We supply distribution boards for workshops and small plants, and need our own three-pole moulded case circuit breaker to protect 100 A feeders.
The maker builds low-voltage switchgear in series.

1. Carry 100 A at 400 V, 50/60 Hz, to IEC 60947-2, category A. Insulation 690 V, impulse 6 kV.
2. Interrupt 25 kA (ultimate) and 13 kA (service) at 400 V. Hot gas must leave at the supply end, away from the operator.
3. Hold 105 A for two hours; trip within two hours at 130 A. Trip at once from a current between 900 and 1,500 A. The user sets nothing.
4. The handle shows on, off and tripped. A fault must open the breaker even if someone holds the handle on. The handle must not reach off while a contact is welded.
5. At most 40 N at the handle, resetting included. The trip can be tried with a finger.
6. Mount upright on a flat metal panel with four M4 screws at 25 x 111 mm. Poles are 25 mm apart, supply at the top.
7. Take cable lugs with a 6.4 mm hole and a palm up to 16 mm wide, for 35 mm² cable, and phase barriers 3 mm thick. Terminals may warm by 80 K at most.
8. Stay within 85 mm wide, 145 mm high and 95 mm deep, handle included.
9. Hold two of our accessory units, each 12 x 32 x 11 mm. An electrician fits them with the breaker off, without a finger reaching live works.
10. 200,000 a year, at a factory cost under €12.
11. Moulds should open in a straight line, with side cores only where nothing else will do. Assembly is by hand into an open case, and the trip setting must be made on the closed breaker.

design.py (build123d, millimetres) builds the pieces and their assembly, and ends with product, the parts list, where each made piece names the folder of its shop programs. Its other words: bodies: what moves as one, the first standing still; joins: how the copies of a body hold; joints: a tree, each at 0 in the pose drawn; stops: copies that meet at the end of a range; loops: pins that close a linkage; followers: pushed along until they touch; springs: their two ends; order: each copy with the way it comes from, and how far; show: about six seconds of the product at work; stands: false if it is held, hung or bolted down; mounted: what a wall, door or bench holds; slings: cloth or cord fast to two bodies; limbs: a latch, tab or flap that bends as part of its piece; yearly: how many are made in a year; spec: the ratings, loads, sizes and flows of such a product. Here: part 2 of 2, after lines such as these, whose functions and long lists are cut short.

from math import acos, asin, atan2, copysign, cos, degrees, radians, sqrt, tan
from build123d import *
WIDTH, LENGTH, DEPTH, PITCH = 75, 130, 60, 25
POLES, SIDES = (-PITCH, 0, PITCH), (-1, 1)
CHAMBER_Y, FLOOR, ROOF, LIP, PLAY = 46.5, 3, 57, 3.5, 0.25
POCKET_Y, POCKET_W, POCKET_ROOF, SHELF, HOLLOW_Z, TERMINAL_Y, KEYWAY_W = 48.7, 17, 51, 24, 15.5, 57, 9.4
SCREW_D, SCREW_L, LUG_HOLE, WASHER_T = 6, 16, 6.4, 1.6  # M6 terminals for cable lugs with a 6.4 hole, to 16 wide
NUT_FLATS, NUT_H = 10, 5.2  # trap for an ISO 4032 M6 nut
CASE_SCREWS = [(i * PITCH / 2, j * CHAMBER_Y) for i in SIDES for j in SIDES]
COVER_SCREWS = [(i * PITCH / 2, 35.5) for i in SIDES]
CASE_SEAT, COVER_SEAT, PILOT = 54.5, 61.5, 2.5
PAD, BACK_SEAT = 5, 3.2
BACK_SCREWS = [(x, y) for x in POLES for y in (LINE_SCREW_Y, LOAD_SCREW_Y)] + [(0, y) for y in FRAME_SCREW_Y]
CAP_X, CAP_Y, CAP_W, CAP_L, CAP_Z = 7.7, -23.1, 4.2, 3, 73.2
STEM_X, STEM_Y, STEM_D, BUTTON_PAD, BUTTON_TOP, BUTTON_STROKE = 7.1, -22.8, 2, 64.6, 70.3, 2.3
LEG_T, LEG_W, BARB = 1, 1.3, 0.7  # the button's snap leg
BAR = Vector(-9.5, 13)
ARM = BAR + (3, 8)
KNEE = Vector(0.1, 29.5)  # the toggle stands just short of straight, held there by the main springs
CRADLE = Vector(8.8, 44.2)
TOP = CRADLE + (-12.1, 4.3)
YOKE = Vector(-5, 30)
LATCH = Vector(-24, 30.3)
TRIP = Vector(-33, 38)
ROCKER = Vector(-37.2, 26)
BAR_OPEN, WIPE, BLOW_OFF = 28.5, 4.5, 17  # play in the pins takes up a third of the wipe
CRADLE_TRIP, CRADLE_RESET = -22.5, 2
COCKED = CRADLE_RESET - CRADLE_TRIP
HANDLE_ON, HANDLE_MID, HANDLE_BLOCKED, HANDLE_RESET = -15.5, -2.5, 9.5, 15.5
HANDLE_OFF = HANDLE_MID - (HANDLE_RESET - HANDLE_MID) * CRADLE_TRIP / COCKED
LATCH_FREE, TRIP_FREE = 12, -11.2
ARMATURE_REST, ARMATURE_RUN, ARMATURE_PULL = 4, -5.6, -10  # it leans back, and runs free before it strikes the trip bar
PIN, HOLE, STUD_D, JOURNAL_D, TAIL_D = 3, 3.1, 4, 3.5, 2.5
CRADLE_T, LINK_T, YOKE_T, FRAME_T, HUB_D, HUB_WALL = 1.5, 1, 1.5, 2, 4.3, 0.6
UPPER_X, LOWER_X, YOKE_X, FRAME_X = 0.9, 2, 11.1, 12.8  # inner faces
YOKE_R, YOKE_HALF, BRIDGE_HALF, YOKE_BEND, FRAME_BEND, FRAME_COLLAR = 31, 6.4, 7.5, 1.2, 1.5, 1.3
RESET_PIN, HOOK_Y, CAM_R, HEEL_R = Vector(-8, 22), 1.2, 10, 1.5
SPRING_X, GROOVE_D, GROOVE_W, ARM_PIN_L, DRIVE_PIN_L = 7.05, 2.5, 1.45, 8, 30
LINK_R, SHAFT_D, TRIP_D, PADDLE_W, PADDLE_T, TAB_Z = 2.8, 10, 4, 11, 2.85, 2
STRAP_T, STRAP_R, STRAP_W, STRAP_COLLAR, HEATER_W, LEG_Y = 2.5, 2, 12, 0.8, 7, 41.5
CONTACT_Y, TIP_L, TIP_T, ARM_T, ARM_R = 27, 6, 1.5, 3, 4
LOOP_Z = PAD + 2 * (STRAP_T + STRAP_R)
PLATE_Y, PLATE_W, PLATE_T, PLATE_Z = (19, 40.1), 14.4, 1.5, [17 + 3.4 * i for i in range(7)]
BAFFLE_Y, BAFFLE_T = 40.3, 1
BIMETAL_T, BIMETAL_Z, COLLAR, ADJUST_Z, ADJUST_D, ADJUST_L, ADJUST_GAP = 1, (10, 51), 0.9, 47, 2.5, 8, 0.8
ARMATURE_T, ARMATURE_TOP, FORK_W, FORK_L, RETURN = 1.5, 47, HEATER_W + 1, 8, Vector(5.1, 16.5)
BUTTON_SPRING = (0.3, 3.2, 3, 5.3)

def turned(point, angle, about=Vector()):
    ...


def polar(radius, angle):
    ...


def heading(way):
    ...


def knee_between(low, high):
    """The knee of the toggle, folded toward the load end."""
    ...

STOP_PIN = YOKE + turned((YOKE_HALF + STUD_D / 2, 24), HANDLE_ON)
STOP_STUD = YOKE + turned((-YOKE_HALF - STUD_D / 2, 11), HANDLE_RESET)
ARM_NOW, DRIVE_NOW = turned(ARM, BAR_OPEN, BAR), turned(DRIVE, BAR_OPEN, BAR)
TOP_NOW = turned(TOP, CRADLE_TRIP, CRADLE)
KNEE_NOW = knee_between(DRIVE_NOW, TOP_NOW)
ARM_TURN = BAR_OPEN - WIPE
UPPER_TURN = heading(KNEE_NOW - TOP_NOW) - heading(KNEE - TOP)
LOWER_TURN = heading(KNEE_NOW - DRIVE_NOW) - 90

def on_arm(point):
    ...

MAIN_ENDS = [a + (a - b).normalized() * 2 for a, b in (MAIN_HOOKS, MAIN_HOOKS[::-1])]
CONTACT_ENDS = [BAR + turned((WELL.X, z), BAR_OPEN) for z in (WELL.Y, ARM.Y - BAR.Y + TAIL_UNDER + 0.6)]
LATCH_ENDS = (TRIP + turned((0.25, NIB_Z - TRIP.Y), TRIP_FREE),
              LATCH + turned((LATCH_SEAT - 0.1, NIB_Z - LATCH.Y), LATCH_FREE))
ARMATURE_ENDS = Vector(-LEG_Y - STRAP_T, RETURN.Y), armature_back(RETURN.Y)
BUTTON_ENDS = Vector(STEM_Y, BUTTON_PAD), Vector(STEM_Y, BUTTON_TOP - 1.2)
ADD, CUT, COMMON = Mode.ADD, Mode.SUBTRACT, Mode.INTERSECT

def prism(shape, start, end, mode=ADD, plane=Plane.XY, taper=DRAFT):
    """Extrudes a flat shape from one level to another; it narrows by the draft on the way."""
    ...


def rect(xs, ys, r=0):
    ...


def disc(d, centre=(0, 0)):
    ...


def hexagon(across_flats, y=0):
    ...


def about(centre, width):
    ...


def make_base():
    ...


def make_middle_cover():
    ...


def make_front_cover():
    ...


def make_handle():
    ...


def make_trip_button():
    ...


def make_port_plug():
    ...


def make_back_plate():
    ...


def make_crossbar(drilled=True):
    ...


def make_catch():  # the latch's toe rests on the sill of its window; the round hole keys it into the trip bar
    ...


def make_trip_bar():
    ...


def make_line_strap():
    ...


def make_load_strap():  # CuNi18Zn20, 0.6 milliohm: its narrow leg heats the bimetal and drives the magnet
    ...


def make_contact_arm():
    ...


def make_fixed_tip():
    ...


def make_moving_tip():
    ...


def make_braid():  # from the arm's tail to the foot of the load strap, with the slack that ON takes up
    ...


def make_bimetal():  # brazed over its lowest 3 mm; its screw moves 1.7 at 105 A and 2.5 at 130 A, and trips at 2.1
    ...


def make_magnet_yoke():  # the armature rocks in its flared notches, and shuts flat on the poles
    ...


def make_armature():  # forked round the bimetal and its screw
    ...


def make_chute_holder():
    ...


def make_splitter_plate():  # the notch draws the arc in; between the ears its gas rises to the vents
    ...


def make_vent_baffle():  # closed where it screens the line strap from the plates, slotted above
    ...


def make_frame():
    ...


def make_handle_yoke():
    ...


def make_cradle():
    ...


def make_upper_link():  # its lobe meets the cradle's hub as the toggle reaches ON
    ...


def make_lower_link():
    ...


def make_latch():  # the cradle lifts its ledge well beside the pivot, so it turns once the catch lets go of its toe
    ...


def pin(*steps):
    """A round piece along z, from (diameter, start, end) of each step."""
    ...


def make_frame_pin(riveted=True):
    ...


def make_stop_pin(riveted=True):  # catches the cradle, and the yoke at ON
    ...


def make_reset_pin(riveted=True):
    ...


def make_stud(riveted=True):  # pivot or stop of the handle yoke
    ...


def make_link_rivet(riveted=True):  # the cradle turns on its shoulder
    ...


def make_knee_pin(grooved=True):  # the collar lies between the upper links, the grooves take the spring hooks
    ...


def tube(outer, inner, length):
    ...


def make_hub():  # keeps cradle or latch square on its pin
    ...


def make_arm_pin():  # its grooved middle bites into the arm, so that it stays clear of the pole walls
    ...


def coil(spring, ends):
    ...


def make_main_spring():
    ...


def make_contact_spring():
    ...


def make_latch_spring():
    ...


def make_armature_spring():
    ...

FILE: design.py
def make_button_spring():
    return coil(BUTTON_SPRING, BUTTON_ENDS)


def pan_screw(d, length, head_d, head_h, pointed=False):
    with BuildPart() as screw:
        prism(disc(head_d), 0, head_h, taper=0)
        fillet(screw.edges().sort_by(Axis.Z)[-1], 0.55 * head_h)
        prism(disc(d), 0, -length, taper=0)
        if pointed:
            chamfer(screw.edges().sort_by(Axis.Z)[0], 0.35 * d)
        for xs, ys in (about(0, 3.2), about(0, 0.8)), (about(0, 0.8), about(0, 3.2)):  # cross recess
            prism(rect(xs, ys), head_h, head_h - 1.4, CUT, taper=8)
    return screw.part


def make_terminal_screw():
    with BuildPart() as screw:
        with BuildSketch(Plane.XZ):
            with BuildLine():
                crown = RadiusArc((2.4, 3.3), (5.25, 0.5), 5.6)
                Polyline(crown @ 1, (5.25, 0), (SCREW_D / 2, 0), (SCREW_D / 2, -SCREW_L), (0, -SCREW_L), (0, 3.3), crown @ 0)
            make_face()
        revolve(axis=Axis.Z)
        prism(hexagon(4), 1.2, 4, CUT, taper=0)
    return screw.part


def hex_nut(d, across_flats, height):
    with BuildPart() as nut:
        prism(hexagon(across_flats), 0, height, taper=0)
        Hole(d / 2)
    return nut.part


def make_spring_washer():
    with BuildPart() as washer:
        add(tube(11.8, 6.1, WASHER_T))
        with Locations(Location((SCREW_D, 0, WASHER_T / 2), (30, 0, 0))):
            Box(SCREW_D + 1, 0.5, 8, mode=CUT)
    return washer.part


def make_calibration_screw():
    with BuildPart() as screw:
        add(pin((ADJUST_D, -ADJUST_L, 0)))
        chamfer(screw.edges().sort_by(Axis.Z)[0], 0.5)
        prism(hexagon(1.3), -2, 0, CUT, taper=0)
    return screw.part


UPRIGHT = Pos(0, 0, LENGTH / 2) * Rot(90, 0, 0)
TERMINALS = [(x, end * TERMINAL_Y) for end in SIDES for x in POLES]
PALM_Z = SHELF + STRAP_T


def put(x=0, y=0, z=0, turn=0):
    return UPRIGHT * Pos(x, y, z) * Rot(turn, 0, 0)


def pivoted(pivot, turn=0, x=0):
    return put(x, pivot.X, pivot.Y, turn)


def crosswise(pivot, x=0, side=1):
    return pivoted(pivot, x=x) * Rot(0, side * 90, 0)


def between(ends, x=0):
    return pivoted(ends[0], heading(ends[1] - ends[0]) - 90, x)


if __name__ == "__main__":
    line_strap, load_strap, arm, braid = make_line_strap(), make_load_strap(), make_contact_arm(), make_braid()
    fixed_tip, moving_tip, bimetal = make_fixed_tip(), make_moving_tip(), make_bimetal()
    magnet, armature, adjuster = make_magnet_yoke(), make_armature(), make_calibration_screw()
    holder, plate, baffle = make_chute_holder(), make_splitter_plate(), make_vent_baffle()
    upper, lower, frame_pin, stud, hub = make_upper_link(), make_lower_link(), make_frame_pin(), make_stud(), make_hub()
    main_spring, contact_spring, armature_spring = make_main_spring(), make_contact_spring(), make_armature_spring()
    screw, washer, lock = make_terminal_screw(), tube(12, LUG_HOLE, WASHER_T), make_spring_washer()
    nut, lock_nut = hex_nut(SCREW_D, NUT_FLATS, NUT_H), hex_nut(ADJUST_D, 5, 1.25)
    case_screw, cover_screw = pan_screw(2.9, 25, 5.5, 2.4, True), pan_screw(2.9, 9.5, 5.5, 2.4, True)
    back_screw, arm_pin, plug = pan_screw(3, 5, 5.6, 2.4), make_arm_pin(), make_port_plug()
    assembly = Compound(children=[
        put() * make_base(),  # Base-1
        put() * make_middle_cover(),  # Middle cover-1
        put() * make_front_cover(),  # Front cover-1
        put(z=0.1) * make_back_plate(),  # Back plate-1
        pivoted(YOKE, HANDLE_MID) * make_handle(),  # Handle-1
        pivoted(YOKE, HANDLE_MID) * Pos(0, 0, YOKE_R - YOKE_T) * Rot(180, 0, 0) * cover_screw,  # Handle screw-1
        put(STEM_X, STEM_Y) * make_trip_button(),  # Trip button-1
        between(BUTTON_ENDS, STEM_X) * make_button_spring(),  # Button spring-1
        put() * make_frame(),  # Frame-1
        pivoted(YOKE, HANDLE_MID) * make_handle_yoke(),  # Handle yoke-1
        crosswise(YOKE + turned(RESET_PIN, HANDLE_MID)) * make_reset_pin(),  # Reset pin-1
        pivoted(CRADLE, CRADLE_TRIP) * make_cradle(),  # Cradle-1
        pivoted(LATCH, LATCH_FREE) * make_latch(),  # Latch-1
        pivoted(TRIP, TRIP_FREE) * make_trip_bar(),  # Trip bar-1
        pivoted(TRIP, TRIP_FREE) * make_catch(),  # Catch-1
        between(LATCH_ENDS) * make_latch_spring(),  # Latch spring-1
        pivoted(BAR, BAR_OPEN) * make_crossbar(),  # Crossbar-1
        crosswise(TOP_NOW) * make_link_rivet(),  # Link rivet-1
        crosswise(KNEE_NOW) * make_knee_pin(),  # Knee pin-1
        crosswise(DRIVE_NOW) * pin((PIN, *about(0, DRIVE_PIN_L))),  # Drive pin-1
        crosswise(STOP_PIN) * make_stop_pin(),  # Stop pin-1
        *[pivoted(TOP_NOW, UPPER_TURN, s * (UPPER_X + LINK_T / 2)) * upper for s in SIDES],  # Upper link
        *[pivoted(DRIVE_NOW, LOWER_TURN, s * (LOWER_X + LINK_T / 2)) * lower for s in SIDES],  # Lower link
        *[between(MAIN_ENDS, s * SPRING_X) * Rot(0, 0, 90) * main_spring for s in SIDES],  # Main spring
        *[crosswise(p) * frame_pin for p in (CRADLE, LATCH)],  # Frame pin
        *[crosswise(p, side=s) * stud for p in (YOKE, STOP_STUD) for s in SIDES],  # Stud
        *[crosswise(p, 0.2 - FRAME_X) * hub for p in (CRADLE, LATCH)],  # Hub
        *[put(x) * line_strap for x in POLES],  # Line strap
        *[put(x, CONTACT_Y, LOOP_Z) * fixed_tip for x in POLES],  # Fixed tip
        *[pivoted(ARM_NOW, ARM_TURN, x) * arm for x in POLES],  # Contact arm
        *[pivoted(on_arm((CONTACT_Y - ARM.X, -ARM_R - TIP_T)), ARM_TURN, x) * moving_tip for x in POLES],  # Moving tip
        *[crosswise(ARM_NOW, x) * arm_pin for x in POLES],  # Arm pin
        *[between(CONTACT_ENDS, x) * contact_spring for x in POLES],  # Contact spring
        *[put(x) * braid for x in POLES],  # Braid
        *[put(x) * load_strap for x in POLES],  # Load strap
        *[put(x, -LEG_Y) * bimetal for x in POLES],  # Bimetal
        *[put(x, TRIP.X - PADDLE_T - ADJUST_GAP - ADJUST_L, ADJUST_Z, 90) * adjuster for x in POLES],  # Calibration screw
        *[put(x, -LEG_Y - COLLAR, ADJUST_Z, 90) * lock_nut for x in POLES],  # Lock nut
        *[put(x, -POCKET_Y - 0.15, ADJUST_Z, -90) * plug for x in POLES],  # Port plug
        *[put(x) * magnet for x in POLES],  # Magnet yoke
        *[pivoted(ROCKER, ARMATURE_REST, x) * armature for x in POLES],  # Armature
        *[between(ARMATURE_ENDS, x + RETURN.X) * armature_spring for x in POLES],  # Armature spring
        *[put(x) * holder for x in POLES],  # Chute holder
        *[put(x, z=z) * plate for x in POLES for z in PLATE_Z],  # Splitter plate
        *[put(x, BAFFLE_Y) * baffle for x in POLES],  # Vent baffle
        *[put(x, y, SHELF - NUT_H) * nut for x, y in TERMINALS],  # Terminal nut
        *[put(x, y, PALM_Z) * washer for x, y in TERMINALS],  # Washer
        *[put(x, y, PALM_Z + WASHER_T) * lock for x, y in TERMINALS],  # Spring washer
        *[put(x, y, PALM_Z + 2 * WASHER_T) * screw for x, y in TERMINALS],  # Terminal screw
        *[put(x, y, BACK_SEAT, 180) * back_screw for x, y in BACK_SCREWS],  # Back screw
        *[put(x, y, CASE_SEAT) * case_screw for x, y in CASE_SCREWS],  # Case screw
        *[put(x, y, COVER_SEAT) * cover_screw for x, y in COVER_SCREWS],  # Cover screw
    ])


def place(point, x=0):
    """A point (y, z) of the lying breaker, as it stands upright."""
    return [x, -point.Y, point.X + LENGTH / 2]


def way(y, z):
    return [0, -z, y]


def copies(name, count, first=1):
    return [f"{name}-{i}" for i in range(first, first + count)]


def made(name, material, finish, **more):
    return {name: {"folder": name.lower().replace(" ", "_"), "material": material, "finish": finish, **more}}


def hinge(name, pivot, on="case", x=0, **more):
    return {"name": name, "type": "hinge", "on": on, "moves": name, "at": place(pivot, x), "axis": RIGHT, **more}


def spring(copy, ends, first, second, x=0):
    return {"copy": copy, "from": [first, place(ends[0], x)], "to": [second, place(ends[1], x)]}


def step(names, source=None, travel=60):
    names = [names] if isinstance(names, str) else names
    return {"put": names, "from": source, "travel": travel} if source else {"put": names}


def group(name, *steps):
    return {"group": name, "steps": list(steps)}


def pole_set(n):
    """Arm, braid and trip unit of one pole, joined before any plastic is near."""
    return group(f"pole {n}", step(f"Load strap-{n}"), step(f"Magnet yoke-{n}", way(-1, 0)), step(f"Bimetal-{n}", UP),
                 step(f"Armature spring-{n}", UP), {"put": [f"Armature-{n}"], "path": [way(0, 2.4), way(4.6, 0), way(0, 60)]},
                 step(f"Braid-{n}", FRONT), group(f"arm {n}", step(f"Contact arm-{n}"), step(f"Moving tip-{n}", BACK)),
                 step(f"@arm {n}", way(*tuple(polar(1, ARM_TURN))[:2])),
                 step(f"Calibration screw-{n}", DOWN), step(f"Lock nut-{n}", DOWN))


def chute(n):
    plates = copies("Splitter plate", len(PLATE_Z), (n - 1) * len(PLATE_Z) + 1)
    return group(f"chute {n}", step(f"Chute holder-{n}"), step(plates, UP))


LEFT, RIGHT, FRONT, BACK, UP, DOWN = [-1, 0, 0], [1, 0, 0], way(0, 1), way(0, -1), way(1, 0), way(-1, 0)
OUT_OF_BAR, ALONG_ARM = way(*tuple(polar(1, 90 + BAR_OPEN))[:2]), way(*tuple(polar(-1, ARM_TURN))[:2])
ALONG_HANDLE = way(*tuple(polar(1, 90 + HANDLE_MID))[:2])
NUMBERS = 1, 2, 3
ZINC, GREY = "zinc steel", "#767f82 plastic"
# Joint values count from the tripped state
ON, OFF, RESET = (h - HANDLE_MID for h in (HANDLE_ON, HANDLE_OFF, HANDLE_RESET))
TOP_RESET = turned(TOP, CRADLE_RESET, CRADLE)
CLOSED = CRADLE_TRIP - UPPER_TURN
FOLDED = CLOSED + heading(knee_between(DRIVE_NOW, TOP_RESET) - TOP_RESET) - heading(KNEE - TOP) - CRADLE_RESET
LATCHED = {"cradle": -CRADLE_TRIP, "latch": -LATCH_FREE, "trip bar": -TRIP_FREE}


def switch_and_trip(release, idle, stroke):
    """Reset, switch on, and trip: the release turns the trip bar, the latch yields and the toggle folds."""
    moves = (({"handle": RESET, "cradle": COCKED, "crossbar": 0}, 0.7), ({"latch": -LATCH_FREE}, 0.1),
             ({"trip bar": -TRIP_FREE}, 0.1), ({"handle": OFF, "cradle": -CRADLE_TRIP, "crossbar": 0}, 0.3),
             ({"handle": 0.75 * ON}, 0.6), ({"handle": ON, "upper links": CLOSED, "cradle": -CRADLE_TRIP}, 0.2),
             ({release: idle}, 0.5), ({release: stroke, "trip bar": 0}, 0.3), ({"latch": 0}, 0.1),
             ({"cradle": 0, "upper links": 0}, 0.15), ({"handle": 0, release: 0}, 0.3))
    return [{"move": move, "seconds": seconds} for move, seconds in moves]


product = {
    "name": "Three-pole moulded case circuit breaker, 100 A",
    "yearly": 200000,
    "pieces": {
        **made("Base", "BMC", GREY),
        **made("Middle cover", "BMC", GREY),
        **made("Front cover", "PC V0", "#304068 plastic"),
        **made("Back plate", "aramid paper", "#d8d2c0 plastic"),
        **made("Handle", "PA6-GF30 V0", "#2a2a2c plastic"),
        **made("Trip button", "PC V0", "#f0452d plastic"),
        **made("Crossbar", "bakelite", "#4a3226 plastic"),
        **made("Trip bar", "PBT-GF30 V0", "#d8d2c0 plastic"),
        **made("Catch", "stainless spring steel 301", "stainless steel"),
        **made("Chute holder", "PA6-GF30 V0", "#d8d2c0 plastic"),
        **made("Vent baffle", "vulcanised fibre", "#3c3c3c plastic"),
        **made("Splitter plate", "steel DC01", "nickel"),
        **made("Line strap", "copper ETP", "silver"),
        **made("Load strap", "nickel silver", "silver"),
        **made("Contact arm", "copper ETP", "silver"),
        **made("Fixed tip", "silver contact AgSnO2", "silver"),  # unlike the moving tip, so that the pair resists welding
        **made("Moving tip", "silver contact AgNi", "silver"),
        **made("Bimetal", "bimetal strip steel", "stainless steel"),  # Invar and an expanding alloy on a copper core
        **made("Magnet yoke", "steel DC01", "nickel"),
        **made("Armature", "steel DC01", ZINC),
        **made("Frame", "steel DC01", ZINC),
        **made("Handle yoke", "structural steel S355", ZINC),
        **made("Cradle", "case-hardening steel 16MnCr5", "blackened steel"),
        **made("Latch", "case-hardening steel 16MnCr5", "blackened steel"),
        **made("Upper link", "steel C45", ZINC),
        **made("Lower link", "steel C45", ZINC),
        **made("Frame pin", "cold-heading steel C10C", ZINC, set=True),
        **made("Stop pin", "cold-heading steel C10C", ZINC, set=True),
        **made("Reset pin", "cold-heading steel C10C", ZINC, set=True),
        **made("Stud", "cold-heading steel C10C", ZINC, set=True),
        **made("Link rivet", "cold-heading steel C10C", ZINC, set=True),
        **made("Knee pin", "bolt steel 23MnB4", "blackened steel"),
        **made("Hub", "mild steel S235", "blackened steel"),
        **made("Main spring", "spring steel", "spring steel"),
        **made("Contact spring", "spring steel", "spring steel"),
        **made("Latch spring", "spring steel", "spring steel"),
        **made("Armature spring", "stainless steel 304", "stainless steel"),
        **made("Button spring", "spring steel", "spring steel"),
        "Braid": {"bought": "flat woven copper braid 16 mm2, 8 x 3, 100 A", "material": "copper", "finish": "copper",
                  "grams": 4.5},
        "Arm pin": {"bought": "centre-grooved pin ISO 8742 3 x 8", "material": "steel", "finish": "steel", "grams": 0.45},
        "Drive pin": {"bought": "hardened dowel pin ISO 8734 3 x 30", "material": "bearing steel 100Cr6", "finish": "steel",
                      "grams": 1.65},
        "Calibration screw": {"bought": "ISO4026 M2.5x8"},
        "Lock nut": {"bought": "ISO4035 M2.5"},
        "Port plug": {"bought": "silicone blanking grommet for a 7 hole in a 2.5 wall", "material": "silicone",
                      "finish": "black rubber", "grams": 0.2},
        "Handle screw": {"bought": "TAPPING 2.9x9.5"},
        "Terminal screw": {"bought": "ISO7380 M6x16", "finish": ZINC},
        "Terminal nut": {"bought": "ISO4032 M6"},
        "Washer": {"bought": "ISO7089 M6"},
        "Spring washer": {"bought": "spring lock washer M6, DIN 127 B, 6.1 x 11.8 x 1.6",
                          "material": ZINC, "finish": ZINC, "grams": 0.8},
        "Back screw": {"bought": "ISO7045 M3x5"},  # with a locking patch on the thread
        "Case screw": {"bought": "TAPPING 2.9x25", "finish": "blackened steel"},
        "Cover screw": {"bought": "TAPPING 2.9x9.5", "finish": "blackened steel"},
    },
    "bodies": {
        "case": ["Base-1"],
        "handle": ["Handle-1", "Handle screw-1", "Handle yoke-1", "Reset pin-1"],
        "cradle": ["Cradle-1", "Hub-1"],
        "upper links": [*copies("Upper link", 2), "Link rivet-1", "Knee pin-1"],
        "lower links": copies("Lower link", 2),
        "crossbar": ["Crossbar-1", "Drive pin-1"],
        "latch": ["Latch-1", "Hub-2"],
        "trip bar": ["Trip bar-1", "Catch-1"],
        "button": ["Trip button-1"],
        **{f"arm {n}": [f"Contact arm-{n}", f"Moving tip-{n}", f"Arm pin-{n}"] for n in NUMBERS},
        **{f"armature {n}": [f"Armature-{n}"] for n in NUMBERS},
    },
    "joins": [
        ["Hub-1", "Cradle-1", "braze"],
        ["Hub-2", "Latch-1", "braze"],
        *[[f"Arm pin-{n}", f"Contact arm-{n}", "press"] for n in NUMBERS],
        ["Back plate-1", "Base-1", "glue"],
        ["Trip bar-1", "Catch-1", "overmould"],
        *[[f"Port plug-{n}", "Middle cover-1", "snap"] for n in NUMBERS],
        # The pivots snap in; with its two screws out, and the handle not at ON, the cover swings 180 degrees on them
        ["Front cover-1", "Middle cover-1", "snap"],
        ["Reset pin-1", "Handle yoke-1", "stake"],
        *[[copy, "Frame-1", "stake"] for copy in ["Stop pin-1"] + copies("Frame pin", 2) + copies("Stud", 4)],
        *[["Link rivet-1", link, "stake"] for link in copies("Upper link", 2)],
        # Not soft solder: these are silver brazed, one joint at a time, by resistance heating
        *[[f"{a}-{n}", f"{b}-{n}", "solder"] for n in NUMBERS for a, b in (
            ("Fixed tip", "Line strap"), ("Moving tip", "Contact arm"), ("Braid", "Contact arm"), ("Braid", "Load strap"),
            ("Bimetal", "Load strap"), ("Magnet yoke", "Load strap"))],
    ],
    "joints": [
        hinge("handle", YOKE, range=[ON, RESET], after={"cradle": COCKED, "crossbar": 0},
              holds_by=["Main spring-1", "Handle yoke-1"]),
        hinge("cradle", CRADLE, range=[0, COCKED], after={"crossbar": 0}),
        hinge("upper links", TOP_NOW, "cradle", range=[FOLDED, CLOSED], after={**LATCHED, "cradle": COCKED}),
        hinge("lower links", KNEE_NOW, "upper links"),
        hinge("crossbar", BAR, range=[-BAR_OPEN, 0], after=LATCHED),
        hinge("latch", LATCH, range=[-LATCH_FREE, 0], after={"cradle": -CRADLE_TRIP, "crossbar": 0}),
        hinge("trip bar", TRIP, range=[0, -TRIP_FREE], after={"cradle": -CRADLE_TRIP, "crossbar": 0, "latch": -LATCH_FREE}),
        {"name": "button", "type": "slide", "on": "case", "moves": "button", "at": place(BUTTON_ENDS[1], STEM_X),
         "axis": BACK, "range": [0, BUTTON_STROKE]},
        *[hinge(f"arm {n}", ARM_NOW, "crossbar", x, range=[0, WIPE + BLOW_OFF], after={**LATCHED, "crossbar": WIPE - BAR_OPEN})
          for n, x in zip(NUMBERS, POLES)],
        *[hinge(f"armature {n}", ROCKER, x=x, range=[ARMATURE_PULL, 0]) for n, x in zip(NUMBERS, POLES)],
    ],
    "loops": [{"between": ["lower links", "crossbar"], "at": place(DRIVE_NOW), "axis": RIGHT}],
    "stops": [
        {"joint": "handle", "at": ON, "between": ["Handle yoke-1", "Stop pin-1"]},
        {"joint": "handle", "at": RESET, "between": ["Handle yoke-1", "Stud-3"]},
        {"joint": "cradle", "at": 0, "between": ["Cradle-1", "Stop pin-1"]},
        {"joint": "crossbar", "at": 0, "between": ["Drive pin-1", "Frame-1"]},
        {"joint": "upper links", "at": CLOSED, "between": ["Upper link-1", "Hub-1"]},
        {"joint": "trip bar", "at": -TRIP_FREE, "between": ["Catch-1", "Latch-1"]},
        {"joint": "button", "at": 0, "between": ["Trip button-1", "Front cover-1"]},
        {"joint": "button", "at": BUTTON_STROKE, "between": ["Trip button-1", "Middle cover-1"]},
        *[{"joint": f"armature {n}", "at": at, "between": [f"Armature-{n}", other]}
          for n in NUMBERS for at, other in ((0, "Middle cover-1"), (ARMATURE_PULL, f"Magnet yoke-{n}"))],
    ],
    "limbs": [{"name": "snap leg", "of": "Trip button-1", "box": [[1.4, -2, ROOF - 3], [4, 1, BUTTON_ENDS[1].Y - 0.2]],
               "at": place(BUTTON_ENDS[1] - (LEG_W / 2, 0.2), CAP_X + (CAP_W - LEG_T) / 2), "axis": UP, "range": [0, 2.3]}],
    "followers": [{"joint": f"arm {n}", "between": [f"Moving tip-{n}", f"Fixed tip-{n}"], "toward": -1} for n in NUMBERS],
    "springs": [
        *[spring(f"Main spring-{n}", MAIN_ENDS, "upper links", "handle", s * SPRING_X) for n, s in zip(NUMBERS, SIDES)],
        *[spring(f"Contact spring-{n}", CONTACT_ENDS, "crossbar", f"arm {n}", x) for n, x in zip(NUMBERS, POLES)],
        *[spring(f"Armature spring-{n}", ARMATURE_ENDS, "case", f"armature {n}", x + RETURN.X) for n, x in zip(NUMBERS, POLES)],
        spring("Latch spring-1", LATCH_ENDS, "trip bar", "latch"),
        spring("Button spring-1", BUTTON_ENDS, "case", "button", STEM_X),
    ],
    # A braid only flexes: it is never taut, and stops nothing
    "slings": [[f"Braid-{n}", "case", f"arm {n}"] for n in NUMBERS],
    "order": [
        group("cradle", step("Cradle-1"), step("Hub-1", RIGHT)),
        group("latch", step("Latch-1"), step("Hub-2", RIGHT)),
        group("trip bar", step("Catch-1"), step("Trip bar-1", FRONT)),
        group("handle", step("Handle yoke-1"), step("Handle-1", ALONG_HANDLE),
              step("Handle screw-1", [-v for v in ALONG_HANDLE])),
        *[pole_set(n) for n in NUMBERS],
        *[group(f"line {n}", step(f"Line strap-{n}"), step(f"Fixed tip-{n}", FRONT)) for n in NUMBERS],
        *[chute(n) for n in NUMBERS],
        group("poles", step("Crossbar-1"), step(copies("Contact spring", 3), OUT_OF_BAR),
              step("@pole 2", OUT_OF_BAR), step("Arm pin-2", RIGHT), step("@pole 1", OUT_OF_BAR), step("Arm pin-1", LEFT),
              step("@pole 3", OUT_OF_BAR), step("Arm pin-3", RIGHT)),
        group("toggle", step("@cradle"), step("Link rivet-1", RIGHT), step("Upper link-1", LEFT), step("Knee pin-1", RIGHT),
              step("Upper link-2", RIGHT), step("Lower link-1", LEFT), step("Lower link-2", RIGHT)),
        group("works", step("Frame-1"), step("@handle", FRONT),
              *[{"put": [f"Stud-{n}"], "path": [[-s * 5, 0, 0], way(-60, 0)]} for n, s in zip(range(1, 5), SIDES * 2)],
              {"put": ["@toggle"], "path": [way(0, -7.3), way(60, 0)]},
              step(copies("Main spring", 2), UP), step("Frame pin-1", RIGHT), step("Stop pin-1", RIGHT),
              step("Reset pin-1", RIGHT), step("@latch", DOWN), step("Frame pin-2", RIGHT),
              step("@poles", ALONG_ARM, 80), step("Drive pin-1", RIGHT)),
        step("Base-1"),
        step(copies("Terminal nut", 6), FRONT),
        *[step(f"@line {n}", FRONT) for n in NUMBERS],
        step("@works", FRONT),
        step(copies("Back screw", len(BACK_SCREWS)), BACK),
        step("Back plate-1", BACK),
        step("@trip bar", FRONT),
        step("Latch spring-1", FRONT),
        *[{"put": [f"@chute {n}"], "path": [way(0, 12), way(3.5, 0), way(0, 60)]} for n in NUMBERS],  # past the handle's skirt
        step(copies("Vent baffle", 3), FRONT),
        *[step(name, FRONT) for name in ("Middle cover-1", copies("Case screw", 4), "Button spring-1",
                                         "Trip button-1", "Front cover-1", copies("Cover screw", 2))],
        step(copies("Port plug", 3), DOWN),
        *[{"put": copies(name, 3, first), "path": [way(0, 0.5), way(end * 40, 0)]}
          for name in ("Washer", "Spring washer") for first, end in ((1, -1), (4, 1))],
        *[{"put": copies("Terminal screw", 3, first), "path": [way(0, SCREW_L + 0.2), way(end * 40, 0)]}
          for first, end in ((1, -1), (4, 1))],
    ],
    "show": [*switch_and_trip("armature 2", ARMATURE_RUN, ARMATURE_PULL), *switch_and_trip("button", 0.5, BUTTON_STROKE)],
    "stands": False,
    "mounted": ["Base-1"],
    "spec": {
        "size": [WIDTH, 86.5, LENGTH], "grams": 850, "volts": 400, "amps": 100, "hz": 50, "ka": 25, "bil_kv": 6, "watts_lost": 26,
        "mates": [*[[copy, "stud M6"] for copy in copies("Line strap", 3) + copies("Load strap", 3)],
                  ["Base-1", "flat panel, four screws at 25 x 111"], ["Middle cover-1", "phase barriers 3 thick"]],
    },
}
